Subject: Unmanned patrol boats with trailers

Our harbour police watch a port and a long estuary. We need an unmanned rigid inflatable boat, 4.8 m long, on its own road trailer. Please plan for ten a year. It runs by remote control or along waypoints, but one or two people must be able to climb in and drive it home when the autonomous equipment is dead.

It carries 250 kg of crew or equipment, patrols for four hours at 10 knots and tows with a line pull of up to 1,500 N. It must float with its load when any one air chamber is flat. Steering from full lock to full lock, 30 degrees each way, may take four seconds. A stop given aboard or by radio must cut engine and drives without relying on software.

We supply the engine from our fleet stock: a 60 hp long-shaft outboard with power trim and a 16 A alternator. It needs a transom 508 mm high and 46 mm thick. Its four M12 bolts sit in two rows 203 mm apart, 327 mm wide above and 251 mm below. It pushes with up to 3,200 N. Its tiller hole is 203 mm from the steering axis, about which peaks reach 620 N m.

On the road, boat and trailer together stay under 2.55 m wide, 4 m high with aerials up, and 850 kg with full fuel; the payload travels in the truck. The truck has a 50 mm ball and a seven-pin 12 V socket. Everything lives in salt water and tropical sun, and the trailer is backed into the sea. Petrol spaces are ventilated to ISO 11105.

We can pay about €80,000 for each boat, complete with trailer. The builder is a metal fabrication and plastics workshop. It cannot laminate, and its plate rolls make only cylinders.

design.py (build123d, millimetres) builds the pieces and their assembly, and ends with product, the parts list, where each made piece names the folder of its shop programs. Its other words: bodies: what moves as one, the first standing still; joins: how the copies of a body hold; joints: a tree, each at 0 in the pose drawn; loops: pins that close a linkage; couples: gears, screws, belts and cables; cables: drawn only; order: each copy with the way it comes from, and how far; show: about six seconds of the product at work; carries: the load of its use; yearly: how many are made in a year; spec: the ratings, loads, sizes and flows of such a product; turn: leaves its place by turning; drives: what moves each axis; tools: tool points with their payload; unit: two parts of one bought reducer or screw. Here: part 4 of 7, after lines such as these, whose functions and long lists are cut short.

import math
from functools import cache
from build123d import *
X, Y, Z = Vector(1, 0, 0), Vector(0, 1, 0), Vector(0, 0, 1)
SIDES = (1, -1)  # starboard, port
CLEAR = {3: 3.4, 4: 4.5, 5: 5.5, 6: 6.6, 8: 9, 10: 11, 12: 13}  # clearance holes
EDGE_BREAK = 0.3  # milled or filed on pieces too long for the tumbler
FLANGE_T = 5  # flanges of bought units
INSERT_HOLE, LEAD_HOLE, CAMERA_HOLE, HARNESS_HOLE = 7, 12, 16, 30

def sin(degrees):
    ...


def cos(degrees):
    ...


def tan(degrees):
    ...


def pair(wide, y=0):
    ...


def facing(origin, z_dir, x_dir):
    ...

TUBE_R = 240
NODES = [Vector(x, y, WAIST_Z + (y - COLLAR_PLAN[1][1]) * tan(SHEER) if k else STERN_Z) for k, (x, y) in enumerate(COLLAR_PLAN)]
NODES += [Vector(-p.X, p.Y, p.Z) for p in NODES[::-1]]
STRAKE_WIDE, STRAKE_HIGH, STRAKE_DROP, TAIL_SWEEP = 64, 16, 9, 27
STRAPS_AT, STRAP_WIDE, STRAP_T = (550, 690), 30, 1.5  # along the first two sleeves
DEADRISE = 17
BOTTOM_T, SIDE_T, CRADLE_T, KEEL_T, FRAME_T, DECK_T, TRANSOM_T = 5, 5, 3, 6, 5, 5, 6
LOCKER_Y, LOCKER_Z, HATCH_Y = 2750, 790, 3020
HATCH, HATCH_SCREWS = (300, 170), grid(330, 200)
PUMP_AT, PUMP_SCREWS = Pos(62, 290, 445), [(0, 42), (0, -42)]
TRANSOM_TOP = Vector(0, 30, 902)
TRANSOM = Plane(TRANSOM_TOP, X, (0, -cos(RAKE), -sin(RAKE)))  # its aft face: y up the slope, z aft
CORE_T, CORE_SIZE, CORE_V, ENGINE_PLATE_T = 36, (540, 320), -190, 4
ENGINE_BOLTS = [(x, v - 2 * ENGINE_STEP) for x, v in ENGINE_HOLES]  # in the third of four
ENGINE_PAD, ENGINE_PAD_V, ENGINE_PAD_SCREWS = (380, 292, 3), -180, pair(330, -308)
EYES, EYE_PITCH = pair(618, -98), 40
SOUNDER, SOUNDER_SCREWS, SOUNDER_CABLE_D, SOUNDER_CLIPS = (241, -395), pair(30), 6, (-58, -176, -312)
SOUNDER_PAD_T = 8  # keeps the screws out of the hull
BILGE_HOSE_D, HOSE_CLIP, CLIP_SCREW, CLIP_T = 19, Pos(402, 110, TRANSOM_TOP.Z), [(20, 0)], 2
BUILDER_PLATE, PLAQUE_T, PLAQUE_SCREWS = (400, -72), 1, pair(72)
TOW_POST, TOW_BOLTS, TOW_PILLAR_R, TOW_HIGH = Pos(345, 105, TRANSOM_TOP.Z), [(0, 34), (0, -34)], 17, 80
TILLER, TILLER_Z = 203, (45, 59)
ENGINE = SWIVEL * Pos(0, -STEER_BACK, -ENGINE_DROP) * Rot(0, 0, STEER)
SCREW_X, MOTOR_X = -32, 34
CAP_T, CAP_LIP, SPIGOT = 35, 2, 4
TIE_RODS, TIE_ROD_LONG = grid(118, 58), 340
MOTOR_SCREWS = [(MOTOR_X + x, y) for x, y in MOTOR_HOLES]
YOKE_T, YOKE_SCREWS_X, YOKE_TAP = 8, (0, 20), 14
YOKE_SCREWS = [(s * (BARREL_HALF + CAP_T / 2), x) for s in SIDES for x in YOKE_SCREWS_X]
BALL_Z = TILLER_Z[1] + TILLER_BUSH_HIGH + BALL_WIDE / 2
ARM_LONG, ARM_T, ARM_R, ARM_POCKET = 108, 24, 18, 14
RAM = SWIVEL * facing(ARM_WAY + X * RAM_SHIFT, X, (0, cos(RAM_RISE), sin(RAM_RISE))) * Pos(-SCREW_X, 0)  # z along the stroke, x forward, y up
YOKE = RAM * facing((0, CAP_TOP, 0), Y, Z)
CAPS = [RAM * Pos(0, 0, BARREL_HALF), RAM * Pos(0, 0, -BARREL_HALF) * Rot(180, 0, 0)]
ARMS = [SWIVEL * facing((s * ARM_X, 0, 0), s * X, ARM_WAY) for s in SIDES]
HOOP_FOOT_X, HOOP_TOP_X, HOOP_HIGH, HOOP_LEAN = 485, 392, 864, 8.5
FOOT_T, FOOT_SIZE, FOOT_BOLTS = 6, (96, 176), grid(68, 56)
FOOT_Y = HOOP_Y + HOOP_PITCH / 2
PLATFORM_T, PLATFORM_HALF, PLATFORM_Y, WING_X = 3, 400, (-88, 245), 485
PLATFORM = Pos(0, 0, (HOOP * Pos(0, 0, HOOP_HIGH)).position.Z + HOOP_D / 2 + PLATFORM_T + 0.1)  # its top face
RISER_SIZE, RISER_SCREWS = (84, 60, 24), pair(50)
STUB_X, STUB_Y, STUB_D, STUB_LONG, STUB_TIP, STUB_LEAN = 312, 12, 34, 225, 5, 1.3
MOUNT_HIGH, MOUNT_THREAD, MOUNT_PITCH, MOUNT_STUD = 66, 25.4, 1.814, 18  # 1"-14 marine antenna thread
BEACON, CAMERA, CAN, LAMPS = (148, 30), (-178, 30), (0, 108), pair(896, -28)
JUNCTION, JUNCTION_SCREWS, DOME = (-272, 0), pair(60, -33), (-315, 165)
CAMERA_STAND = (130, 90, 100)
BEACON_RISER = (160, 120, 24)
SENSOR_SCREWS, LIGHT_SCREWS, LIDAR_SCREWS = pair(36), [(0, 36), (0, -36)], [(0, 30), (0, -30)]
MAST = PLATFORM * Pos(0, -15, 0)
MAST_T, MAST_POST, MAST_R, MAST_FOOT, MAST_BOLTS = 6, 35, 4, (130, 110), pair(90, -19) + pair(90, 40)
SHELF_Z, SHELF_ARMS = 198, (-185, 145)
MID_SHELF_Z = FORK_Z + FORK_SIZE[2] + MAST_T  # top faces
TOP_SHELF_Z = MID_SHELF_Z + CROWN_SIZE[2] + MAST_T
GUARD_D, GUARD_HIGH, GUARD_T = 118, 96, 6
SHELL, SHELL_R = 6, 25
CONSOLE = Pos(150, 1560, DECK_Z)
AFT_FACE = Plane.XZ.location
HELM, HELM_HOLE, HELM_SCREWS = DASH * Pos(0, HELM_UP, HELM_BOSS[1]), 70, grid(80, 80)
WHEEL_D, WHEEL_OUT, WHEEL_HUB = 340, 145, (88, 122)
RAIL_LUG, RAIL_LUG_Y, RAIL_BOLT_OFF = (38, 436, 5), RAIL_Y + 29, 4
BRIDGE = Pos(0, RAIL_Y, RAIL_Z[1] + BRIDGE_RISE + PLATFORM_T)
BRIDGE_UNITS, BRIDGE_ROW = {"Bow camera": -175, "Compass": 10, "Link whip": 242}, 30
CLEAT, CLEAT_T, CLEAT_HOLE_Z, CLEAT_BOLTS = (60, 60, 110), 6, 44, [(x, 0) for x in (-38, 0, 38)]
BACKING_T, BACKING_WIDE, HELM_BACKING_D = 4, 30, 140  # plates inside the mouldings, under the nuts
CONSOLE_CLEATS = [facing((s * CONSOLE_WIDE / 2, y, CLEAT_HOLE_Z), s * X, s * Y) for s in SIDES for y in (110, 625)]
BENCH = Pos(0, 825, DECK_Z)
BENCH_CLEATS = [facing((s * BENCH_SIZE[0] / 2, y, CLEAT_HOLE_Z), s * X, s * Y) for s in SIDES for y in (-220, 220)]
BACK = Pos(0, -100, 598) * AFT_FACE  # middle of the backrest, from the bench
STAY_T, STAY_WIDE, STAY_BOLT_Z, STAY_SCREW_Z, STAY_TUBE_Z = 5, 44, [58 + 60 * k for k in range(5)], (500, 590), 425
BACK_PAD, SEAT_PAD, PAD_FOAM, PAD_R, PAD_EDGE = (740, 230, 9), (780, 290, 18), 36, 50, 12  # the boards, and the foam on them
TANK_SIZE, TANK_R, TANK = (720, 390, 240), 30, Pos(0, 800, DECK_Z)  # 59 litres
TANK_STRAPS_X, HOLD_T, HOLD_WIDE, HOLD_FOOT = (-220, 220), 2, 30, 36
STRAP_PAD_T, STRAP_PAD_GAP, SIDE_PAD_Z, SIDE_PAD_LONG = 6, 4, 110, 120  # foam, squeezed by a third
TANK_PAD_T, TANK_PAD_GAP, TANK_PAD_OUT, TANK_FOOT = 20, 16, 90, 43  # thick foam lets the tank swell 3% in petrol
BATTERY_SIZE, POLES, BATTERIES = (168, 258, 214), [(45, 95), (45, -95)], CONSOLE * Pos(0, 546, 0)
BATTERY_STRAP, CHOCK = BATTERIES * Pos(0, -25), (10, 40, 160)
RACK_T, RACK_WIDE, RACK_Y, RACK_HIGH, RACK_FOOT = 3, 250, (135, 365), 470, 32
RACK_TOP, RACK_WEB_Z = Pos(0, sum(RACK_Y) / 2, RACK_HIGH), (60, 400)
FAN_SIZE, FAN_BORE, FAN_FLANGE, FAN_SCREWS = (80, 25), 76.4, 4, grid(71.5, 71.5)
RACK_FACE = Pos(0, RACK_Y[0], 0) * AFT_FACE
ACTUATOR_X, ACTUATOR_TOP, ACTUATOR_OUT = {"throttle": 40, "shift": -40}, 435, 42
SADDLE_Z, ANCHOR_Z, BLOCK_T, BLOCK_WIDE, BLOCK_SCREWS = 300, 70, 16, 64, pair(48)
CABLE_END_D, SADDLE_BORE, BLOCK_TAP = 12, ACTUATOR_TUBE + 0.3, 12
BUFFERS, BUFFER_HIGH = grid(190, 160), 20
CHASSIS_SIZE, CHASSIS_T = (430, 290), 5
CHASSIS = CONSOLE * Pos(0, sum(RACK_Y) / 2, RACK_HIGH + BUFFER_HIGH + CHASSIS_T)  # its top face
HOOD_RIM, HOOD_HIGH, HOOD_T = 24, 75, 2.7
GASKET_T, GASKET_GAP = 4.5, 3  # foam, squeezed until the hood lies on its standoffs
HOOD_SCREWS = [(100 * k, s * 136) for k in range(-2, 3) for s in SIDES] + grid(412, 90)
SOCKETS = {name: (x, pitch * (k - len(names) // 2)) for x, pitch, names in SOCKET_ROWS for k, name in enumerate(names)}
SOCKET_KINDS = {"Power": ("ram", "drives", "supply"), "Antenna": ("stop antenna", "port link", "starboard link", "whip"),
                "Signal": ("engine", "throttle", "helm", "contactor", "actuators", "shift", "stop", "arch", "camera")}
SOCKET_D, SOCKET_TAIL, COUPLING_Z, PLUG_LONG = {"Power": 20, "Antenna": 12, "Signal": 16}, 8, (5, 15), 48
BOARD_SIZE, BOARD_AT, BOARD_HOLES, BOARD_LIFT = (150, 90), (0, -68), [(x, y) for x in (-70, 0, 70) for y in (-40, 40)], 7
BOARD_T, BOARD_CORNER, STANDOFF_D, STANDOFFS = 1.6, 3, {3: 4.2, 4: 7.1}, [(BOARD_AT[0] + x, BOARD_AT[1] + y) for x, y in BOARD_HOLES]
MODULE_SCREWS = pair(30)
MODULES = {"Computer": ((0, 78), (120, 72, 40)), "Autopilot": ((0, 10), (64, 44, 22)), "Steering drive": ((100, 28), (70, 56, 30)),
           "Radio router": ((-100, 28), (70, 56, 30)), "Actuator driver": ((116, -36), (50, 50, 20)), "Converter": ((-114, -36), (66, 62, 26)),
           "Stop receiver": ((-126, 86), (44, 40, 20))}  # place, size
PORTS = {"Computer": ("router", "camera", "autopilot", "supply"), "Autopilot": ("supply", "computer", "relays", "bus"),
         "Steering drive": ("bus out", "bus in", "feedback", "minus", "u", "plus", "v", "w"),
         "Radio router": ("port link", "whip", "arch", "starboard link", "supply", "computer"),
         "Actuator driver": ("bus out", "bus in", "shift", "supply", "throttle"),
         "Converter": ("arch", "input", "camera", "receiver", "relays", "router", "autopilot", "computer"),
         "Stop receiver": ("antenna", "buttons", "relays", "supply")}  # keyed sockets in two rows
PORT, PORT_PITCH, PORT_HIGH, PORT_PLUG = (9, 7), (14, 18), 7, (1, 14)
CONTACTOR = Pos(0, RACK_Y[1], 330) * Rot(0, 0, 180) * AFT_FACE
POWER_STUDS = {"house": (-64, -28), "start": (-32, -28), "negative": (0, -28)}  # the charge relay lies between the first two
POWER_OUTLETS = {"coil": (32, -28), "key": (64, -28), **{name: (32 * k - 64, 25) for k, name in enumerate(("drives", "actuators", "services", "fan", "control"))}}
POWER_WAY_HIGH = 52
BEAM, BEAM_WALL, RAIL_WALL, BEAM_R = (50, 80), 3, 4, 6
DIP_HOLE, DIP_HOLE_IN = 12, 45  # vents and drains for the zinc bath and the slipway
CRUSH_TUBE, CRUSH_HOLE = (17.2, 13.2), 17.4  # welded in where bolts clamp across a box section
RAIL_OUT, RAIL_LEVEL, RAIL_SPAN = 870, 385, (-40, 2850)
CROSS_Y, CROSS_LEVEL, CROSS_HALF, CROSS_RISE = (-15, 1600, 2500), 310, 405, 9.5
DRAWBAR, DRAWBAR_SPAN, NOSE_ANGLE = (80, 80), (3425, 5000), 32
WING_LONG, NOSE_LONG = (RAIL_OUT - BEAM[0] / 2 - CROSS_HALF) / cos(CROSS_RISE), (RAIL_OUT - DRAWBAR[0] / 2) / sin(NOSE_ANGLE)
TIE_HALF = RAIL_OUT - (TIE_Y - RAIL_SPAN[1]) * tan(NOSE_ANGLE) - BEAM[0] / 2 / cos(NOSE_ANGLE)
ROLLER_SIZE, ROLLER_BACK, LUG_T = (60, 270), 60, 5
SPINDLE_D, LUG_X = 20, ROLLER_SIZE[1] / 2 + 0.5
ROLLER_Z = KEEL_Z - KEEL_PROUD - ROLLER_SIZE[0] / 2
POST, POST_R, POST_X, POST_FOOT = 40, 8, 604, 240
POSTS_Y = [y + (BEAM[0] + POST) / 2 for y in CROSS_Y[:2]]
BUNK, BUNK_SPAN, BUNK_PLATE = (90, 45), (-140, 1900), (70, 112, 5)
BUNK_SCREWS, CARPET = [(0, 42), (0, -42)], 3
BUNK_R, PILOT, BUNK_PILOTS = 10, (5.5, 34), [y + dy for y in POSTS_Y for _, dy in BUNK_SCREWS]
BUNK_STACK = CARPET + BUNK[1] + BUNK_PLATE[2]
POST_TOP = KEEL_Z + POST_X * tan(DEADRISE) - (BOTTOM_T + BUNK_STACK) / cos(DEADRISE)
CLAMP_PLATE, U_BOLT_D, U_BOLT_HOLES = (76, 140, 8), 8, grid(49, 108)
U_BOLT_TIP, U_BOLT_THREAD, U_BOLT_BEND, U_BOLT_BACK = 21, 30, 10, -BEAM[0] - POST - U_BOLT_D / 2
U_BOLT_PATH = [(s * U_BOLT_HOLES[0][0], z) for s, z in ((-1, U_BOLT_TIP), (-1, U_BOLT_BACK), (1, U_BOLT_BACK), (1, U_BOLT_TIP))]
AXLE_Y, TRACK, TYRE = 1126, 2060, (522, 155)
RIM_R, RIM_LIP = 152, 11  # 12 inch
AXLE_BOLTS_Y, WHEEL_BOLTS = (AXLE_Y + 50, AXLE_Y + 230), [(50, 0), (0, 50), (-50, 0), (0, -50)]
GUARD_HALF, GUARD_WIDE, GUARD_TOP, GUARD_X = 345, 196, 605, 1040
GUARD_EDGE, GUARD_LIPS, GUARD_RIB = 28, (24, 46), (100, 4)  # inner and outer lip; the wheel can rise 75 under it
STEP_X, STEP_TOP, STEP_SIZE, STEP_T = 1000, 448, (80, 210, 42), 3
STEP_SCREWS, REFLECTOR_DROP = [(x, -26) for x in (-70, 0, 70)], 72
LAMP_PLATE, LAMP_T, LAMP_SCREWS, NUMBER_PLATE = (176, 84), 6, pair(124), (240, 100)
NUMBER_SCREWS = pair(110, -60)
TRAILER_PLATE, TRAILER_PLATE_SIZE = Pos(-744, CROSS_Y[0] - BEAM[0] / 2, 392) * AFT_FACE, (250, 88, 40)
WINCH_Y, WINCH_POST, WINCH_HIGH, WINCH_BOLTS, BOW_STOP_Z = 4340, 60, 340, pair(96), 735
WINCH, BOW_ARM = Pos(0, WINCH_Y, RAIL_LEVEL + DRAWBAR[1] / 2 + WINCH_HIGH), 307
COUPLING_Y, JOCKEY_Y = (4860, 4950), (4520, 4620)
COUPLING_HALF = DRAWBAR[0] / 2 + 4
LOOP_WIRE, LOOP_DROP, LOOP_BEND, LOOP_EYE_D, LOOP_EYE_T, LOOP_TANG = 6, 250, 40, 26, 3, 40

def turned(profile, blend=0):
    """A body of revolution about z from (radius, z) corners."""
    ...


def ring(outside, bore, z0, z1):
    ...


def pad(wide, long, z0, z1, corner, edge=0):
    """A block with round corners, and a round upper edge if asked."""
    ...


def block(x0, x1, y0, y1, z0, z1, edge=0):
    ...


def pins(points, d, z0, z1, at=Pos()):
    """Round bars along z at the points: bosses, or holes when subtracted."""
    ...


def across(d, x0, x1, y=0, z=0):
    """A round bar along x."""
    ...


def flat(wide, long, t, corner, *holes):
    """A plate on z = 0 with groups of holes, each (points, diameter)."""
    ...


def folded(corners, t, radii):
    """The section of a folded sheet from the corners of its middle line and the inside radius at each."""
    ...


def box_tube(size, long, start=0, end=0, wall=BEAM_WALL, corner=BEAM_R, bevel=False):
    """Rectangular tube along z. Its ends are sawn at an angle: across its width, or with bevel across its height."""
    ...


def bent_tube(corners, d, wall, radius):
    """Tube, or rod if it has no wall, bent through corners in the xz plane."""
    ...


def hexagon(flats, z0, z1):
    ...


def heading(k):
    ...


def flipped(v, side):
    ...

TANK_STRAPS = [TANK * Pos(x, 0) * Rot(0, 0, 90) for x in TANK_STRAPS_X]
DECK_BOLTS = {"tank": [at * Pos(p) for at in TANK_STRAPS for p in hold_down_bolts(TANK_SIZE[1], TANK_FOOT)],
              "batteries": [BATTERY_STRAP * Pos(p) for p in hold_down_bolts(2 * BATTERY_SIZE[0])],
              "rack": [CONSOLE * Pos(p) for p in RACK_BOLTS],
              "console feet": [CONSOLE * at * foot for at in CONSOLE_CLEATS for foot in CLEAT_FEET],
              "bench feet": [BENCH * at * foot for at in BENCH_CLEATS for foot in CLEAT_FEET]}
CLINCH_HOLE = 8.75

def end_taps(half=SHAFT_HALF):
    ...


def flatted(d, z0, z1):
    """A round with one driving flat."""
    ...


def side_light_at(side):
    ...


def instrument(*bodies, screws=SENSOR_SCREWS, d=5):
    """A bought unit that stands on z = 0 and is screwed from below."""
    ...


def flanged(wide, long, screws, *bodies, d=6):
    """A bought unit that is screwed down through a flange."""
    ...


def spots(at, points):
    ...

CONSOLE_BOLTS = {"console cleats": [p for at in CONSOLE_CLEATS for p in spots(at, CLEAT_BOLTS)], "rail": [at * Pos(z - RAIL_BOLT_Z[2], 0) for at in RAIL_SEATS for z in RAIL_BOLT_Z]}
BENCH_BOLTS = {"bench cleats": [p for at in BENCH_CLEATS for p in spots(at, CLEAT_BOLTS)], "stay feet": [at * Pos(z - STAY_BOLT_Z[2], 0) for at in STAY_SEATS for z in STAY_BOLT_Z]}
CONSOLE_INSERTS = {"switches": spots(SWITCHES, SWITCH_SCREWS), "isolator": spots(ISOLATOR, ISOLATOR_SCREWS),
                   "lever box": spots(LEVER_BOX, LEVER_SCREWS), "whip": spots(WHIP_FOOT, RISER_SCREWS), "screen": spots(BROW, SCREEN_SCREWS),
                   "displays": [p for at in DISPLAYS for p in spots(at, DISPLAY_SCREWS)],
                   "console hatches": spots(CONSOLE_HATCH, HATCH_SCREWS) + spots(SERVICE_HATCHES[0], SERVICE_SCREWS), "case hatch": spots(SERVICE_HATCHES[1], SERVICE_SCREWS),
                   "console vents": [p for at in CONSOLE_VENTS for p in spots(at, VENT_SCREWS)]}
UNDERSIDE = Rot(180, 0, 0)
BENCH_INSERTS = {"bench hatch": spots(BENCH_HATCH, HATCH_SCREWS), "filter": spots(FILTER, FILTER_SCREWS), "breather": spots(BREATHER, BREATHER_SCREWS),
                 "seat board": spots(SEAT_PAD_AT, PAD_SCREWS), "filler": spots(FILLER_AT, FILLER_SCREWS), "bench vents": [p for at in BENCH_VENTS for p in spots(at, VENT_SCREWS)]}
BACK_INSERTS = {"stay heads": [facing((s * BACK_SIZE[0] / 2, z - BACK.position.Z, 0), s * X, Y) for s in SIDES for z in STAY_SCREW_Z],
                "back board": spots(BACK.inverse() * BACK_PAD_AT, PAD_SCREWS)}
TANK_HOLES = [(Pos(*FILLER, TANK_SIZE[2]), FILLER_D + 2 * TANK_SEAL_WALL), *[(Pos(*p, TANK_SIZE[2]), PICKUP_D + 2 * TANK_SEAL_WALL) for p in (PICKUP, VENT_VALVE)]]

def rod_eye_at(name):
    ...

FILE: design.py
def make_cable_sleeve():
    with BuildPart() as sleeve_end:
        add([ring(CABLE_END_D, 0, -BLOCK_T, 0), hexagon(17, 0, 6), ring(9, 0, -40, 57)])
        Hole(2.55)
    return sleeve_end.part


def make_cable_clevis():
    with BuildPart() as clevis:
        add([block(-9, 9, -14, 14, -9, 24, 1), ring(5, 0, 20, 128)])
        add([block(-10, 10, -10.1, 10.1, -10, 12), AFT_FACE * ring(6.1, 0, -20, 20)], mode=Mode.SUBTRACT)
    return clevis.part


def make_rubber_mount():
    with BuildPart() as mount:
        add([ring(25, 0, 0, BUFFER_HIGH), ring(6, 0, -14, 0)])
        add(ring(6, 0, BUFFER_HIGH - 7, BUFFER_HIGH), mode=Mode.SUBTRACT)
    return mount.part


SOCKET_HOLES = [([SOCKETS[name] for name in names], SOCKET_D[kind]) for kind, names in SOCKET_KINDS.items()]


def make_chassis_plate():  # heat sink and floor of the electronics case
    modules = [(x + dx, y) for (x, y), _ in MODULES.values() for dx, _ in MODULE_SCREWS]
    return flat(*CHASSIS_SIZE, CHASSIS_T, 4, (HOOD_SCREWS, STANDOFF_D[4]), *SOCKET_HOLES, (BUFFERS, CLEAR[6]), (modules, CLEAR[4]), (STANDOFFS, STANDOFF_D[3]))


def make_hood_gasket():
    with BuildPart() as gasket:
        add(flat(*CHASSIS_SIZE, GASKET_T, 4, (HOOD_SCREWS, STANDOFF_D[4] + 0.2)))
        add(pad(CHASSIS_SIZE[0] - 40, CHASSIS_SIZE[1] - 40, 0, GASKET_T, 25), mode=Mode.SUBTRACT)
    return gasket.part


def hood_form(grow):
    wide, long = [size - 2 * HOOD_RIM + 2 * grow * tan(43) for size in CHASSIS_SIZE]
    with BuildPart() as form:
        with BuildSketch(Plane.XY.offset(grow)):
            RectangleRounded(wide, long, 30 + grow * tan(43))
        extrude(amount=HOOD_HIGH, taper=4)
        fillet(form.edges().group_by(Axis.Z)[-1], 12 + grow)
        add(block(-300, 300, -220, 220, -20, grow))
        fillet([e for e in form.edges() if abs(e.center().Z - grow) < 0.01 and abs(e.center().X) < 250 and abs(e.center().Y) < 200], 7 - grow)
    return form.part


def make_electronics_hood():
    with BuildPart() as hood:
        add(hood_form(HOOD_T))
        add(hood_form(0), mode=Mode.SUBTRACT)
        Box(*CHASSIS_SIZE, 4 * HOOD_HIGH, mode=Mode.INTERSECT)
        add(pins(HOOD_SCREWS, CLEAR[4], 0, 2 * HOOD_T), mode=Mode.SUBTRACT)
    return hood.part


def make_relay_board():
    return flat(*BOARD_SIZE, BOARD_T, BOARD_CORNER, (BOARD_HOLES, 3.2))


def panel_socket(kind):
    d, (floor, mouth) = SOCKET_D[kind], COUPLING_Z
    with BuildPart() as socket:
        add([ring(d, 0, -SOCKET_TAIL, mouth), hexagon(d + 3, 0, 3)])
        add(flatted(d - 4, floor, mouth), mode=Mode.SUBTRACT)
    return socket.part


def cable_plug(kind):
    d, (floor, mouth) = SOCKET_D[kind], COUPLING_Z
    with BuildPart() as plug:
        add([ring(d + 4, d, floor, mouth), flatted(d - 4.2, floor, mouth)])
        add(turned([(0, mouth), (d / 2 + 2, mouth), (d / 2 + 2, mouth + 6), (d / 2, mouth + 8), (d / 2 - 2, PLUG_LONG), (0, PLUG_LONG)]))
    return plug.part


def make_power_socket():
    return panel_socket("Power")


def make_power_plug():
    return cable_plug("Power")


def make_signal_socket():
    return panel_socket("Signal")


def make_signal_plug():
    return cable_plug("Signal")


def make_antenna_socket():
    return panel_socket("Antenna")


def make_antenna_plug():
    return cable_plug("Antenna")


def make_lead_plug():  # a cut corner keys it
    with BuildPart() as plug:
        with BuildSketch(Plane.XY.offset(PORT_PLUG[0])) as outline:
            Rectangle(*PORT)
            chamfer(outline.vertices().sort_by_distance((*PORT, 0))[0], 2.5)
        extrude(amount=PORT_PLUG[1] - PORT_PLUG[0])
    return plug.part


def ports(name):
    last = (len(PORTS[name]) - 1) // 2
    return {port: (PORT_PITCH[0] * (k // 2 - last / 2), PORT_PITCH[1] * (k % 2 - 0.5)) for k, port in enumerate(PORTS[name])}


def module(name):
    wide, long, high = MODULES[name][1]
    places = spots(Pos(0, 0, high), ports(name).values())
    with BuildPart() as unit:
        add(instrument(pad(wide, long, 0, high, 4, 2), screws=MODULE_SCREWS, d=4))
        add([at * pad(PORT[0] + 3, PORT[1] + 3, 0, PORT_HIGH, 1) for at in places])
        add([at * make_lead_plug() for at in places], mode=Mode.SUBTRACT)
    return unit.part


def make_computer():
    return module("Computer")


def make_autopilot():
    return module("Autopilot")


def make_steering_drive():
    return module("Steering drive")


def make_radio_router():
    return module("Radio router")


def make_actuator_driver():
    return module("Actuator driver")


def make_converter():
    return module("Converter")


def make_stop_receiver():
    return module("Stop receiver")


def make_power_box():
    outlets = [Pos(p) * pad(22, 16, 40, POWER_WAY_HIGH, 2) for p in POWER_OUTLETS.values()]
    return instrument(pad(180, 100, 0, 42, 8, 4), *pins(POWER_STUDS.values(), 10, 40, POWER_WAY_HIGH), *outlets)


# ---- Trailer
def dip_holes(long, out, half, ends=(DIP_HOLE_IN, DIP_HOLE_IN)):
    """One near each end of a box section, in the wall that faces out."""
    return [(facing(out * half + Z * z, out, Z), DIP_HOLE) for z in (ends[0], long - ends[1])]


RAIL_LONG, DRAWBAR_LONG = RAIL_SPAN[1] - RAIL_SPAN[0], DRAWBAR_SPAN[1] - DRAWBAR_SPAN[0]

DIP_HOLES = {"Cross beam": dip_holes(2 * CROSS_HALF, -Y, BEAM[1] / 2), "Cross wing": dip_holes(WING_LONG, -Y, BEAM[1] / 2), "Nose tie": dip_holes(2 * TIE_HALF, -Y, BEAM[1] / 2),
             "Side rail": [hole for out in (Y, -Y) for hole in dip_holes(RAIL_LONG, out, BEAM[1] / 2, (2 * DIP_HOLE_IN, DIP_HOLE_IN))],
             "Nose rail": [hole for out in (Y, -Y) for hole in dip_holes(NOSE_LONG, out, BEAM[1] / 2, (DIP_HOLE_IN, 3 * DIP_HOLE_IN))],
             "Drawbar": [dip_holes(DRAWBAR_LONG, out, DRAWBAR[1] / 2)[0] for out in (Y, -Y)],
             "Winch post": dip_holes(WINCH_HIGH, Y, WINCH_POST / 2), "Bow arm": dip_holes(BOW_ARM, -Y, POST / 2)[:1]}


def vented(name, tube):
    with BuildPart() as member:
        add(tube)
        add([at * ring(d, 0, -RAIL_WALL - 1, 1) for at, d in DIP_HOLES[name]], mode=Mode.SUBTRACT)
    return member.part


def make_cross_beam():
    return vented("Cross beam", box_tube(BEAM, 2 * CROSS_HALF, CROSS_RISE / 2, -CROSS_RISE / 2, bevel=True))


def make_cross_wing():
    return vented("Cross wing", box_tube(BEAM, WING_LONG, CROSS_RISE / 2, CROSS_RISE, bevel=True))


def make_side_rail():
    with BuildPart() as rail:
        add(vented("Side rail", box_tube(BEAM, RAIL_LONG, 0, -NOSE_ANGLE / 2, RAIL_WALL)))
        add(pins([(0, y - RAIL_SPAN[0]) for y in AXLE_BOLTS_Y], CRUSH_HOLE, -50, 50, AFT_FACE), mode=Mode.SUBTRACT)
    return rail.part


def make_nose_rail():
    return vented("Nose rail", box_tube(BEAM, NOSE_LONG, NOSE_ANGLE / 2, NOSE_ANGLE - 90))


def make_nose_tie():
    return vented("Nose tie", box_tube(BEAM, 2 * TIE_HALF, NOSE_ANGLE, -NOSE_ANGLE))


def make_drawbar():
    with BuildPart() as bar:
        add(vented("Drawbar", box_tube(DRAWBAR, DRAWBAR_LONG, wall=RAIL_WALL)))
        vents = bar.edges().filter_by(lambda edge: edge.is_closed).group_by(Axis.Y)
        chamfer(bar.edges().group_by(Axis.Z)[-1] + vents[0] + vents[-1], EDGE_BREAK)
        add([across(CRUSH_HOLE, -50, 50, 0, y - DRAWBAR_SPAN[0]) for y in COUPLING_Y + JOCKEY_Y], mode=Mode.SUBTRACT)
    return bar.part


def make_crush_tube():
    return ring(*CRUSH_TUBE, -BEAM[1] / 2, BEAM[1] / 2)


def make_roller_spindle():
    with BuildPart() as spindle:
        Cylinder(SPINDLE_D / 2, 2 * LUG_X)
        add(end_taps(LUG_X), mode=Mode.SUBTRACT)
    return spindle.part


def make_roller_lug():
    reach, top = ROLLER_BACK - BEAM[0] / 2, CROSS_LEVEL + BEAM[1] / 2 - BEAM_R - ROLLER_Z
    with BuildPart() as lug:
        with BuildSketch():
            Polygon((-18, -12), (reach - 12, top - 66), (reach, top - 66), (reach, top), (15, 16), align=None)
            Circle(22)
            Circle(CLEAR[10] / 2, mode=Mode.SUBTRACT)
        extrude(amount=LUG_T)
    return lug.part


def make_lashing_eye():
    with BuildPart() as eye:
        with BuildSketch() as outline:
            Rectangle(38, 42, align=(Align.CENTER, Align.MIN))
            fillet(outline.vertices().group_by(Axis.Y)[-1], 18)
            with Locations((0, 23)):
                Circle(9, mode=Mode.SUBTRACT)
        extrude(amount=LUG_T)
    return eye.part


def make_keel_roller():
    r, half, bore = ROLLER_SIZE[0] / 2, ROLLER_SIZE[1] / 2, SPINDLE_D / 2 + 0.25
    return turned([(bore, -half), (r - 3, -half), (r, 3 - half), (r, half - 3), (r - 3, half), (bore, half)])


def make_bunk_post():
    return box_tube((POST, POST), POST_TOP - POST_FOOT, 0, DEADRISE, corner=POST_R)


def bunk_at(side, y):
    """On the bottom of the hull over a post: z into the boat, y forward."""
    normal = Vector(-side * sin(DEADRISE), 0, cos(DEADRISE))
    return facing(Vector(side * POST_X, y, POST_TOP) + normal * BUNK_STACK, normal, Y.cross(normal))


def make_bunk_plate():  # its middle hole vents the post in the zinc bath
    return flat(*BUNK_PLATE, 8, (BUNK_SCREWS, CLEAR[8]), ([(0, 0)], DIP_HOLE))


def make_bunk():
    with BuildPart() as bunk:
        add(pad(*BUNK, *BUNK_SPAN, BUNK_R))
        add(pins([(0, along) for along in BUNK_PILOTS], PILOT[0], BUNK[1] / 2 - PILOT[1], BUNK[1] / 2, AFT_FACE), mode=Mode.SUBTRACT)
    return bunk.part


def make_bunk_carpet():
    x, y = (BUNK[0] + CARPET) / 2, (BUNK[1] + CARPET) / 2
    with BuildPart() as carpet:
        extrude(Pos(0, 0, BUNK_SPAN[0]) * folded([(-x, 8 - y), (-x, y), (x, y), (x, 8 - y)], CARPET, BUNK_R), BUNK_SPAN[1] - BUNK_SPAN[0], dir=Z)
    return carpet.part


def clamp_at(side, y):
    """On the aft face of a cross member, behind a post."""
    return Pos(side * POST_X, y - POST / 2 - BEAM[0], CROSS_LEVEL + (POST_X - CROSS_HALF) * tan(CROSS_RISE)) * AFT_FACE


def make_clamp_plate():
    return flat(*CLAMP_PLATE, 6, (U_BOLT_HOLES, CLEAR[8]))


def make_u_bolt():
    return bent_tube(U_BOLT_PATH, U_BOLT_D, 0, U_BOLT_BEND)


def make_torsion_axle():
    beam_y, under = sum(AXLE_BOLTS_Y) / 2 - AXLE_Y, RAIL_LEVEL - BEAM[1] / 2 - TYRE[0] / 2
    with BuildPart() as axle:
        add(block(0, RAIL_OUT + 32, beam_y - 32, beam_y + 32, under - 70, under - 6))
        add(Pos(RAIL_OUT, beam_y, under - 8) * flat(56, 230, 8, 6, ([(0, y - AXLE_Y - beam_y) for y in AXLE_BOLTS_Y], CLEAR[12])))
        add(block(RAIL_OUT + 30, RAIL_OUT + 56, -28, beam_y + 28, -28, under - 12, 10))  # swing arm
        add([across(35, RAIL_OUT + 40, TRACK / 2 + 30), across(46, TRACK / 2 + 20.2, TRACK / 2 + 32), across(60, RAIL_OUT + 40, TRACK / 2 - 60.2)])
        mirror(about=Plane.YZ)
    return axle.part


def make_wheel_hub():
    with BuildPart() as hub:
        add(turned([(17.55, -60), (36, -60), (36, -4), (66, -4), (66, 12), (28, 12), (28, 52), (0, 56), (0, 36), (24, 36), (24, 20), (17.55, 20)]))
        add(pins(WHEEL_BOLTS, 12, -4, 12), mode=Mode.SUBTRACT)
    return hub.part


def make_road_rim():
    well, lip = RIM_R - 4, RIM_R + RIM_LIP
    with BuildPart() as rim:
        add(turned([(28.2, 12), (72, 12), (102, 32), (well, 10), (well, -60), (lip, -66), (lip, -62), (RIM_R, -57), (RIM_R, 57), (lip, 62), (lip, 66), (well, 60), (well, 16),
                    (102, 37), (72, 17), (28.2, 17)]))
        add(pins(WHEEL_BOLTS, CLEAR[12], 0, 30) + pins([(122 * cos(45 * k), 122 * sin(45 * k)) for k in range(8)], 28, 0, 50), mode=Mode.SUBTRACT)
    return rim.part


def make_tyre():
    r, half = TYRE[0] / 2, TYRE[1] / 2
    with BuildPart() as tyre:
        with BuildSketch(Plane.XZ) as section:
            side = [(RIM_R, 57), (RIM_R + RIM_LIP, 62), (202, half + 2), (r, half - 8)]
            Polygon(*[(x, -z) for x, z in side], *side[::-1], align=None)
            fillet([v for v in section.vertices() if v.X > 200], 28)
            with Locations(*[(r, z) for z in (-39, -13, 13, 39)]):
                Rectangle(14, 7, mode=Mode.SUBTRACT)  # tread
        revolve(axis=Axis.Z)
    return tyre.part


def guard_form(inset, wide, edge=0):
    half = [(GUARD_HALF, 200), (GUARD_HALF, 490), (200, GUARD_TOP)]
    with BuildPart() as form:
        with BuildSketch(Plane.YZ) as side:
            Polygon(*half, *[(-y, z) for y, z in half[::-1]], align=None)
            fillet([v for v in side.vertices() if v.Y > 300], 100)
            if inset:
                offset(amount=-inset)
        extrude(amount=wide / 2, both=True)
        if edge:
            fillet([e for e in form.edges().group_by(Axis.X)[0] + form.edges().group_by(Axis.X)[-1] if e.center().Z > 250], edge)
    return form.part


def make_mudguard():
    with BuildPart() as guard:
        add([guard_form(0, GUARD_WIDE, GUARD_EDGE), guard_form(-GUARD_RIB[1], GUARD_RIB[0]) & block(-100, 100, -400, 400, STEP_TOP + 2, 700)])
        split(bisect_by=Plane.XY.offset(340))
        add(guard_form(FLANGE_T, GUARD_WIDE - 2 * FLANGE_T, GUARD_EDGE - FLANGE_T), mode=Mode.SUBTRACT)
        add([Pos(-s * GUARD_WIDE / 2, 0) * guard_form(lip, GUARD_WIDE / 2) for s, lip in zip(SIDES, GUARD_LIPS)], mode=Mode.SUBTRACT)
        add(pins([(STEP_X + x - GUARD_X, STEP_TOP + z) for x, z in STEP_SCREWS[1:]], CLEAR[6], -400, 400, AFT_FACE), mode=Mode.SUBTRACT)
    return guard.part


def step_at(side, end):
    """On an end of the mudguard at the step's top: z away from the wheel, y up."""
    return facing((side * STEP_X, AXLE_Y + end * GUARD_HALF, STEP_TOP), end * Y, -end * X)


def make_step_gusset():
    with BuildPart() as gusset:
        with BuildSketch():
            Polygon((0, 0), (0, -60), (20, -60), (160, -15), (160, 0), align=None)
        extrude(amount=LUG_T / 2, both=True)
    return gusset.part


def make_guard_step():
    deep, long, leg = STEP_SIZE
    t = STEP_T
    with BuildPart() as step:
        extrude(Plane.YZ * folded([(-leg, t / 2), (-t / 2, t / 2), (-t / 2, deep - t / 2), (-200, deep - t / 2)], t, t), long / 2, both=True)
        with BuildSketch() as outline:
            Polygon((long / 2, 5), (-long / 2, 5), (-long / 2, -leg), (-82, -leg), (0, -REFLECTOR_DROP - 58), (82, -leg), (long / 2, -leg), align=None)
            fillet(outline.vertices().sort_by(Axis.Y)[0], 40)
        extrude(amount=deep, mode=Mode.INTERSECT)
        add(pins(STEP_SCREWS, CLEAR[6], 0, t), mode=Mode.SUBTRACT)
    return step.part


def make_rear_reflector():
    return turned([(0, 0), (36, 0), (35, 6), (0, 8)])


def make_side_reflector():
    return pad(96, 44, 0, 10, 12, 4)


def lamp_at(side):
    return Pos(side * RAIL_OUT, RAIL_SPAN[0], RAIL_LEVEL + 6) * AFT_FACE


def make_lamp_plate():
    with BuildPart() as plate:
        add([pad(*LAMP_PLATE, 0, LAMP_T, 4), Pos(0, -45) * pad(134, 54, 0, LAMP_T, 6)])
        add(pins(LAMP_SCREWS + NUMBER_SCREWS, 5, 0, LAMP_T), mode=Mode.SUBTRACT)
    return plate.part


def make_tail_lamp():
    with BuildPart() as lamp:
        add(pad(156, 66, 0, 22, 6, 3))
        add([Pos(x * 1.16, 0) * pad(46, 28, FLANGE_T, 30, 13) for x, _ in LAMP_SCREWS] + pins(LAMP_SCREWS, CLEAR[5], 0, 30), mode=Mode.SUBTRACT)
        add(pins([(x, y) for x in (-36, -18, 0, 18, 36) for y in (-18, 0, 18)], 10, 20, 24))  # lenses
    return lamp.part


def make_number_plate():
    return flat(*NUMBER_PLATE, HOLD_T, 6, ([(x, NUMBER_PLATE[1] / 2 - 12) for x, _ in NUMBER_SCREWS], CLEAR[5]))


def make_trailer_plate():
    long, high, out = TRAILER_PLATE_SIZE
    with BuildPart() as plate:
        extrude(Plane.XZ * folded([(-28, STEP_T / 2), (0, STEP_T / 2), (0, out), (long, out)], STEP_T, STEP_T), high / 2, both=True)
    return plate.part


def make_trailer_plug():
    with BuildPart() as plug:
        add([block(-14, 14, 0, 60, 0, 10), facing((0, 0, 24), Y, X) * turned([(0, -30), (10, -30), (20, 0), (20, 80), (0, 80)], 2)])
    return plug.part


def make_winch_post():
    return vented("Winch post", box_tube((WINCH_POST, WINCH_POST), WINCH_HIGH))


def make_winch_plate():
    return flat(126, 110, LUG_T, 8, (WINCH_BOLTS, CLEAR[8]), ([(0, 0)], LEAD_HOLE))


def make_bow_arm():
    return vented("Bow arm", box_tube((POST, POST), BOW_ARM, corner=POST_R))


def make_bow_stop():
    with BuildPart() as stop:
        spigot = POST - 2 * BEAM_WALL + 0.6
        add([pad(spigot, spigot, -40, 0, POST_R - BEAM_WALL), pad(90, 50, 0, 50, 12, 10)])
    return stop.part


def make_winch():
    cheeks = [block(x - 2, x + 2, -45, 45, 2, 115) for x in (-32, 32)]
    return flanged(120, 100, WINCH_BOLTS, *cheeks, across(70, -31, 31, -5, 70), across(14, 0, 84, 32, 100), block(78, 84, 20, 44, 90, 270), across(26, 80, 180, 32, 255), d=8)


def make_coupling():  # for a 50 mm ball
    half = DRAWBAR[0] / 2
    with BuildPart() as coupling:
        add(block(-COUPLING_HALF, COUPLING_HALF, -170, 10, -25, COUPLING_HALF))
        add([block(-36, 36, 0, 150, -10, half + 14, 20), block(-12, 12, -60, 110, half + 10, half + 44, 9)])
        add([block(-half, half, -180, 0.5, -50, half), *pins([(0, 105)], 50, -20, 30)], mode=Mode.SUBTRACT)
        add([across(CLEAR[12], -50, 50, y - DRAWBAR_SPAN[1]) for y in COUPLING_Y], mode=Mode.SUBTRACT)
    return coupling.part


def make_safety_loop():  # secondary coupling to UN R55, laid over the tow ball
    x = COUPLING_HALF + LOOP_EYE_T + 1
    with BuildPart() as loop:
        with BuildSketch(Plane.YZ.offset(COUPLING_HALF)):
            Circle(LOOP_EYE_D / 2)
            Rectangle(2 * LOOP_WIRE, LOOP_TANG, align=(Align.CENTER, Align.MAX))
            Circle(CLEAR[12] / 2, mode=Mode.SUBTRACT)
        extrude(amount=LOOP_EYE_T)
        mirror(about=Plane.YZ)
        add(bent_tube([(-x, -LOOP_TANG / 2), (-x, -LOOP_DROP), (x, -LOOP_DROP), (x, -LOOP_TANG / 2)], LOOP_WIRE, 0, LOOP_BEND))
    return loop.part


def make_jockey_wheel():
    upright, hub = facing((0, 0, 40), Y, X), 100 - RAIL_LEVEL
    return flanged(130, 70, pair(JOCKEY_Y[1] - JOCKEY_Y[0]), block(-30, 30, -30, 30, 2, 70, 6), upright * ring(48, 0, -175, 260), upright * ring(12, 0, 250, 300),
                   block(-8, 110, 290, 302, 32, 48, 3), block(-22, 22, hub - 15, -170, 6, 74, 4), Pos(0, hub, 40) * turned([(0, -25), (100, -25), (100, 25), (0, 25)], 14), d=12)


def strap_at(k):
    return facing(flipped(NODES[k] + heading(k) * STRAPS_AT[k], 0), flipped(-heading(k), 0), X)


def strap_corners(k, grow):
    """From the trailer's rail over the strake to the top of the collar."""
    frame, skew = Plane(strap_at(k)), abs(heading(k).X) * STRAP_WIDE
    x, out, low = (NODES[k] + heading(k) * STRAPS_AT[k]).X, TUBE_R + STRAKE_HIGH + 1, (RAIL_LEVEL - frame.origin.Z) / frame.y_dir.Z
    return [Vector(RAIL_OUT + BEAM[0] / 2 + grow, low - 30 * s) for s in SIDES] + [
        Vector(x + (radius + grow + skew) * cos(angle), (radius + grow) * sin(angle))
        for radius, angle in ((out, -STRAKE_DROP - 4.5), (out, -STRAKE_DROP + 4.5), (TUBE_R, 18), (TUBE_R, 50), (TUBE_R, 90))]


def ratchet_at(k):
    a, b = [flipped(corner, -1) for corner in strap_corners(k, STRAP_T)[1:3]]
    return strap_at(k) * facing((a + b) / 2, Z.cross(b - a), b - a)


def make_strap_ratchet():
    with BuildPart() as ratchet:
        add([pad(110, STRAP_WIDE + 8, 0, 24, 4), block(-10, 70, -21, 21, 20, 30, 3)])
        add(block(-45, -15, -STRAP_WIDE / 2, STRAP_WIDE / 2, 3, 24), mode=Mode.SUBTRACT)
    return ratchet.part


def tie_down(k):
    """Webbing over both sides of the collar, with a turn round each rail of the trailer."""
    frame = Plane(strap_at(k))
    low = (RAIL_LEVEL - frame.origin.Z) / frame.y_dir.Z
    with BuildPart() as strap:
        with BuildSketch() as band:
            for grow, mode in ((STRAP_T, Mode.ADD), (0, Mode.SUBTRACT)):
                corners = strap_corners(k, grow)
                with BuildLine():
                    ThreePointArc(*corners[-3:])
                    Polyline(corners[-1], (0, corners[-1].Y), (0, corners[0].Y), *corners[:-2])
                make_face(mode=mode)
            mirror(band.sketch, about=Plane.YZ)
        extrude(amount=STRAP_WIDE / 2, both=True)
        turn = box_tube([size + 2 * STRAP_T for size in BEAM], STRAP_WIDE, wall=STRAP_T, corner=BEAM_R + STRAP_T)
        add([strap_at(k).inverse() * facing((s * RAIL_OUT, (frame.origin + frame.y_dir * low).Y - STRAP_WIDE / 2, RAIL_LEVEL), Y, X) * turn for s in SIDES])
    return strap.part


def make_aft_tie_down():
    return tie_down(0)


def make_forward_tie_down():
    return tie_down(1)


# ---- Standard parts
HEX_FLATS = {4: 7, 5: 8, 6: 10, 8: 13, 10: 16, 12: 18}
SEALING_T, LARGE_WASHER_T = {5: 1, 6: 1.6}, 1.6


@cache
def standard(name):
    """A fastener by its name, such as Hex bolt M8x25."""
    kind, _, size = name.rpartition(" M")
    d, long = (*map(int, size.split("x")), 0)[:2]
    with BuildPart() as part:
        if kind in ("Hex bolt", "Wheel bolt", "Coach screw"):
            add([hexagon(HEX_FLATS[d], 0, {6: 4, 8: 5.3, 10: 6.4, 12: 7.5}[d]), ring(d, 0, -long, 0)])
        elif kind in ("Button screw", "Cap screw"):
            r, high = ({3: 2.85, 4: 3.8, 5: 4.75, 6: 5.25}[d], 0.55 * d) if kind == "Button screw" else ({5: 4.25, 6: 5}[d], d)
            crown = [(r, 0.15 * high), (0.8 * r, 0.6 * high), (0.42 * r, high)] if kind == "Button screw" else [(r, high)]
            add(turned([(0, -long), (d / 2, -long), (d / 2, 0), (r, 0), *crown, (0, high)]))
            add(hexagon(0.6 * d, 0.4 * high, high), mode=Mode.SUBTRACT)
        elif kind == "Lock nut":
            body, high = {4: (3.2, 5), 5: (4.7, 6.2), 6: (5.2, 7), 8: (6.8, 9.2), 12: (10.8, 14.4)}[d]
            add([hexagon(HEX_FLATS[d], 0, body), ring(0.9 * HEX_FLATS[d], 0, body, high)])
            Hole(d / 2)
        elif kind == "Thin nut":
            add(hexagon(HEX_FLATS[d], 0, d / 2))
            Hole(d / 2)
        elif kind == "Dome nut":
            add([hexagon(HEX_FLATS[d], 0, 0.8 * d), ring(HEX_FLATS[d] - 0.5, 0, 0, 1.2 * d)])
            with Locations((0, 0, 1.2 * d)):
                Sphere(HEX_FLATS[d] / 2 - 0.25, arc_size1=0, align=None)
            add(ring(d, 0, 0, 1.2 * d), mode=Mode.SUBTRACT)
        elif kind == "Large washer":
            add(ring(3 * d, d + 0.4, 0, LARGE_WASHER_T))
        elif kind == "Sealing washer":
            add(ring(2 * d, {5: 5.3, 6: 6.4}[d], 0, SEALING_T[d]))
        elif kind == "Washer":
            add(ring(2 * d, d + 1, 0, 2.5))
        elif kind == "Insert":
            add(ring(INSERT_HOLE, d, -long, 0))
        elif kind == "Clinch nut":
            add([ring(11, d, 0, 4), ring(CLINCH_HOLE, d, -0.9, 0)])
        elif kind == "Standoff":
            add(ring(STANDOFF_D[d], d, 0, long))
        else:
            add(ring(d, 0, -long, 0))
    return part.part


# ---- Places
CORE = TRANSOM.location * Pos(0, CORE_V, -TRANSOM_T - CORE_T)
STERN_EYES = [TRANSOM.location * Pos(p) * Rot(0, 0, 90) for p in EYES]
CHOCKS = [at * facing(out * s * ((size + CHOCK[0]) / 2 + gap) + Z * CHOCK[1] / 2, Z.cross(out), out * s)
          for at, size, out, gap in ((BATTERIES, BATTERY_SIZE[1], Y, STRAP_PAD_GAP), (TANK, TANK_SIZE[0], X, TANK_PAD_GAP)) for s in SIDES]
CHOCK_FACES = [at * facing((-CHOCK[0] / 2, 0, 0), -X, Z) for at in CHOCKS]
SIDE_PADS = CHOCK_FACES[:2] + [BATTERY_STRAP * facing((s * (BATTERY_SIZE[0] + STRAP_PAD_GAP), 0, SIDE_PAD_Z), -s * X, Z) for s in SIDES]
TANK_PADS = CHOCK_FACES[2:] + [strap * at for strap in TANK_STRAPS for s in SIDES for at in (
    facing((s * (TANK_SIZE[1] / 2 + TANK_PAD_GAP), 0, SIDE_PAD_Z), -s * X, Z), facing((s * TANK_PAD_OUT, 0, TANK_SIZE[2] + TANK_PAD_GAP), -Z, X))]
LOCKER_HATCH = Pos(0, HATCH_Y, LOCKER_Z)
CLEATS = [CONSOLE * at for at in CONSOLE_CLEATS] + [BENCH * at for at in BENCH_CLEATS]
INSIDE = Pos(0, 0, -SHELL - BACKING_T)
NECK = TANK * TANK_HOLES[0][0]
FEET = [Pos(s * HOOP_FOOT_X, FOOT_Y, TRANSOM_TOP.Z) for s in SIDES]
RISERS = [PLATFORM * Pos(s * STUB_X, STUB_Y) * Rot(0, 0, 90 - 90 * s) for s in SIDES]
STUB_MOUNTS = [at * Pos(0, 0, RISER_SIZE[2]) for at in RISERS]
STUBS = [at * Pos(0, 0, MOUNT_HIGH) for at in STUB_MOUNTS]
ARM_MOUNTS = [MAST * Pos(0, y, SHELF_Z + MAST_T) for y in SHELF_ARMS]
FLOODLAMPS = [PLATFORM * Pos(p) * Rot(0, 0, 90 - 90 * s) for p, s in zip(LAMPS, SIDES)]
JUNCTION_AT, DOME_AT = [PLATFORM * Pos(*p, -PLATFORM_T) * Rot(0, 180, 0) for p in (JUNCTION, DOME)]
SIDE_LIGHTS = [side_light_at(s) * Pos(0, 0, PLATFORM_T) for s in SIDES]
CAMERA_AT = PLATFORM * Pos(*CAMERA, CAMERA_STAND[2])
LIDAR = MAST * Pos(0, 0, TOP_SHELF_Z + GUARD_T)
ON_BRIDGE = {name: CONSOLE * BRIDGE * Pos(x, BRIDGE_ROW) for name, x in BRIDGE_UNITS.items()}
GUSSETS = [*[MAST * facing((s * MAST_POST / 2, s * MAST_T / 2, MAST_T), -s * Y, s * X) for s in SIDES],
           *[MAST * facing((s * MAST_T / 2, s * MAST_POST / 2, SHELF_Z), -s * X, s * Y) for s in SIDES]]
BALL = ENGINE * Pos(0, TILLER, BALL_Z)
SCREW = RAM * Pos(SCREW_X, 0)
WHEELS = [facing((s * TRACK / 2, AXLE_Y, TYRE[0] / 2), s * X, Y) for s in SIDES]
POSTS = [(s, y) for y in POSTS_Y for s in SIDES]
STEPS = [(s, end) for end in (-1, 1) for s in SIDES]
ROLLERS = [facing((0, y - ROLLER_BACK, ROLLER_Z), X, Y) for y in CROSS_Y]
JOCKEY = facing((DRAWBAR[0] / 2, sum(JOCKEY_Y) / 2, RAIL_LEVEL), X, Y)
HOOD = CHASSIS * Pos(0, 0, GASKET_GAP)
PANEL = {kind: [CHASSIS * Pos(*SOCKETS[name], -CHASSIS_T) * UNDERSIDE for name in names] for kind, names in SOCKET_KINDS.items()}
LEAD_PLUGS = [p for name, (place, size) in MODULES.items() for p in spots(CHASSIS * Pos(*place, size[2]), ports(name).values())]
FAN = CONSOLE * RACK_TOP * Pos(0, 0, -RACK_T) * UNDERSIDE
SOUNDER_AT = TRANSOM.location * Pos(*SOUNDER, SOUNDER_PAD_T)
CRUSH_TUBES = [Pos(s * RAIL_OUT, y, RAIL_LEVEL) for s in SIDES for y in AXLE_BOLTS_Y] + [facing((0, y, RAIL_LEVEL), X, Y) for y in COUPLING_Y + JOCKEY_Y]
FUSES = [at * Pos(*POLES[1], BATTERY_SIZE[2]) for at in spots(BATTERIES, pair(BATTERY_SIZE[0]))]
BEACON_AT = PLATFORM * Pos(*BEACON, BEACON_RISER[2])
ON_PLATFORM = [PLATFORM * Pos(CAN), DOME_AT, *FLOODLAMPS]
LEAD_BUSHES = [at * Pos(0, 0, -PLATFORM_T) for at in (PLATFORM * Pos(BEACON), *ON_PLATFORM, *SIDE_LIGHTS, CAMERA_AT, *ON_BRIDGE.values())]
LEAD_BUSHES += [MAST * Pos(0, 0, MID_SHELF_Z - MAST_T), BEACON_AT * Pos(0, 0, -PLATFORM_T)]

# ---- Fasteners: site, kind and place of each, z pointing the way it comes from
FASTENERS = []


def fasten(site, kind, places, lift=0, grip=0, below=False):
    """Screws whose heads bear lift above the places (or under them), with lock nuts grip further on."""
    for at in places:
        at = at * (UNDERSIDE if below else Pos()) * Pos(0, 0, lift)
        FASTENERS.append((site, kind, at))
        if grip:
            FASTENERS.append((site, "Lock nut M" + kind.rpartition(" M")[2].split("x")[0], at * Pos(0, 0, -grip) * UNDERSIDE))


def placed(kind):
    return [at * standard(kind) for _, name, at in FASTENERS if name == kind]


THROUGH_TRANSOM = TRANSOM_T + CORE_T + ENGINE_PLATE_T
fasten("engine", "Washer M12", spots(TRANSOM.location, ENGINE_BOLTS), THROUGH_TRANSOM, below=True)
fasten("engine", "Washer M12", spots(TRANSOM.location, ENGINE_BOLTS), 14)
fasten("engine", "Hex bolt M12x80", spots(TRANSOM.location, ENGINE_BOLTS), THROUGH_TRANSOM + 2.5, THROUGH_TRANSOM + 19, below=True)
fasten("eyes", "Lock nut M8", [p for at in STERN_EYES for p in spots(at, pair(EYE_PITCH))], TRANSOM_T, below=True)
fasten("sounder", "Button screw M5x12", spots(SOUNDER_AT, SOUNDER_SCREWS), 6)
fasten("plates", "Button screw M4x6", spots(TRANSOM.location * Pos(BUILDER_PLATE), PLAQUE_SCREWS), PLAQUE_T)
fasten("plates", "Button screw M4x8", spots(TRANSOM.location, ENGINE_PAD_SCREWS), ENGINE_PAD[2])
fasten("hose clip", "Button screw M5x8", spots(HOSE_CLIP, CLIP_SCREW), CLIP_T)
fasten("pump", "Button screw M5x10", spots(PUMP_AT, PUMP_SCREWS), 4)
fasten("locker nuts", "Clinch nut M6", spots(LOCKER_HATCH, HATCH_SCREWS), FRAME_T, below=True)
fasten("locker hatch", "Button screw M6x16", spots(LOCKER_HATCH, HATCH_SCREWS), FLANGE_T)
fasten("tow post", "Hex bolt M6x20", spots(TOW_POST, TOW_BOLTS), TRANSOM_T, TRANSOM_T + FOOT_T, below=True)
for name, places in DECK_BOLTS.items():
    fasten("deck nuts", "Clinch nut M6", places, DECK_T, below=True)
    if name.endswith("feet"):
        fasten(name + " washers", "Large washer M6", places, CLEAT_T)
        fasten(name, "Hex bolt M6x20", places, CLEAT_T + LARGE_WASHER_T)
    else:
        fasten(name, "Hex bolt M6x12", places, RACK_T if name == "rack" else HOLD_T)
for home, bolts in ((CONSOLE, CONSOLE_BOLTS), (BENCH, BENCH_BOLTS)):
    for name, places in bolts.items():
        lift = {"rail": RAIL_LUG[2], "stay feet": STAY_T}.get(name, CLEAT_T)
        fasten(name, "Hex bolt M8x30", [home * at for at in places], lift, lift + SHELL + BACKING_T)
fasten("helm", "Button screw M6x25", spots(CONSOLE * HELM, HELM_SCREWS), FLANGE_T, FLANGE_T + SHELL + BACKING_T)
for shell, home, inserts in (("console", CONSOLE, CONSOLE_INSERTS), ("bench", BENCH, BENCH_INSERTS), ("backrest", BENCH * BACK, BACK_INSERTS)):
    for name, places in inserts.items():
        kind, lift = {"seat board": ("Button screw M6x25", SEAT_PAD[2]), "back board": ("Button screw M6x16", BACK_PAD[2])}.get(name, ("Button screw M6x12", FLANGE_T))
        fasten(shell + " inserts", "Insert M6x6", [home * at for at in places])
        fasten(name, kind, [home * at for at in places], lift)
fasten("wheel", "Lock nut M12", [CONSOLE * HELM], WHEEL_HUB[1])
fasten("motor", "Sealing washer M5", spots(CAPS[0], MOTOR_SCREWS), CAP_T)

fasten("motor", "Cap screw M5x80", spots(CAPS[0], MOTOR_SCREWS), CAP_T + SEALING_T[5])
fasten("tie rods", "Tie rod M6x340", spots(RAM, TIE_RODS), TIE_ROD_LONG / 2)
for kind, lift in (("Sealing washer M6", CAP_T), ("Dome nut M6", CAP_T + SEALING_T[6])):
    fasten("tie rods", kind, [p for at in CAPS for p in spots(at, TIE_RODS)], lift)
fasten("yoke", "Hex bolt M6x20", spots(YOKE, YOKE_SCREWS), YOKE_T)
fasten("arms", "Hex bolt M10x25", [p for at in ARMS for p in spots(at, [(0, 0), (ARM_LONG, 0)])], ARM_T)
fasten("tiller", "Hex bolt M10x40", [BALL], BALL_Z - TILLER_Z[1])
fasten("tiller", "Thin nut M10", [BALL], BALL_Z - TILLER_Z[0], below=True)
fasten("arch", "Hex bolt M8x25", [p for at in FEET for p in spots(at, FOOT_BOLTS)], FOOT_T, FOOT_T + TRANSOM_T)
fasten("mast", "Hex bolt M6x20", spots(MAST, MAST_BOLTS), MAST_T, MAST_T + PLATFORM_T)
fasten("stub mounts", "Button screw M5x16", [p for at in STUB_MOUNTS for p in spots(at, RISER_SCREWS)], FLANGE_T, FLANGE_T + PLATFORM_T)
fasten("arm mounts", "Button screw M5x20", [p for at in ARM_MOUNTS for p in spots(at, RISER_SCREWS)], FLANGE_T, FLANGE_T + MAST_T)
fasten("lidar", "Button screw M5x20", spots(LIDAR, LIDAR_SCREWS), GUARD_T + MAST_T, below=True)
fasten("light", "Button screw M5x12", spots(MAST * Pos(0, 0, MID_SHELF_Z), LIGHT_SCREWS), MAST_T, below=True)
fasten("junction", "Button screw M5x10", spots(JUNCTION_AT, JUNCTION_SCREWS), PLATFORM_T, below=True)
for name, places in (("platform", ON_PLATFORM), ("side lights", SIDE_LIGHTS), ("stands", [CAMERA_AT, BEACON_AT]),
                     ("bridge", ON_BRIDGE.values()), ("power box", [CONSOLE * CONTACTOR])):
    fasten(name, "Button screw M5x10", [p for at in places for p in spots(at, SENSOR_SCREWS)], PLATFORM_T, below=True)
for name, x in ACTUATOR_X.items():
    wall = CONSOLE * RACK_FACE * Pos(x, 0)
    fasten("actuators", "Cap screw M6x65", [wall * Pos(0, ACTUATOR_TOP)], ACTUATOR_OUT + 10, ACTUATOR_OUT + 10 + RACK_T)
    fasten("actuators", "Button screw M5x12", [p for z in (SADDLE_Z, ANCHOR_Z) for p in spots(wall * Pos(0, z), BLOCK_SCREWS)], RACK_T, below=True)
    fasten(name + " clevis", "Cap screw M6x35", [facing(rod_eye_at(name).position, -Y, X)], 14, 28)
fasten("mounts", "Lock nut M6", spots(CONSOLE * RACK_TOP, BUFFERS), RACK_T, below=True)
fasten("fan", "Button screw M4x12", spots(CONSOLE * RACK_TOP, FAN_SCREWS), 0, RACK_T + FAN_FLANGE)
fasten("chassis", "Button screw M6x10", spots(CHASSIS, BUFFERS))
fasten("standoffs", "Standoff M3x12", spots(CHASSIS, STANDOFFS), -CHASSIS_T)
fasten("standoffs", "Standoff M4x8", spots(CHASSIS, HOOD_SCREWS), -CHASSIS_T)
fasten("board", "Button screw M3x6", spots(CHASSIS, STANDOFFS), BOARD_LIFT + BOARD_T)
fasten("modules", "Button screw M4x10", [p for place, _ in MODULES.values() for p in spots(CHASSIS * Pos(place), MODULE_SCREWS)], CHASSIS_T, below=True)
fasten("hood", "Button screw M4x10", spots(HOOD, HOOD_SCREWS), HOOD_T)
fasten("axle", "Hex bolt M12x110", CRUSH_TUBES[:4], BEAM[1] / 2, BEAM[1] + 8)
for name, at in zip(("starboard wheel", "port wheel"), WHEELS):
    fasten(name, "Wheel bolt M12x20", spots(at, WHEEL_BOLTS), 17)
fasten("rollers", "Hex bolt M10x20", [at * turn for at in ROLLERS for turn in (Pos(), UNDERSIDE)], LUG_X + LUG_T)
fasten("clamps", "Lock nut M8", [p for s, y in POSTS for p in spots(clamp_at(s, y), U_BOLT_HOLES)], CLAMP_PLATE[2])
fasten("bunks", "Coach screw M8x35", [p for s, y in POSTS for p in spots(bunk_at(s, y), BUNK_SCREWS)], BUNK_STACK, below=True)
fasten("guards", "Button screw M6x16", [step_at(s, end) * Pos(-s * end * x, z) for s, end in STEPS for x, z in STEP_SCREWS[1:]], FLANGE_T, FLANGE_T + STEP_T, below=True)
fasten("lamps", "Button screw M5x10", [p for s in SIDES for p in spots(lamp_at(s), LAMP_SCREWS)], LAMP_T + FLANGE_T)
fasten("lamps", "Button screw M5x8", spots(lamp_at(1), NUMBER_SCREWS), LAMP_T + HOLD_T)
fasten("winch", "Hex bolt M8x25", spots(WINCH, WINCH_BOLTS), LUG_T + FLANGE_T, LUG_T + FLANGE_T)
for at, lift in zip(CRUSH_TUBES[4:6], (COUPLING_HALF, COUPLING_HALF + LOOP_EYE_T)):
    fasten("drawbar", "Hex bolt M12x110", [at], lift, 2 * lift)
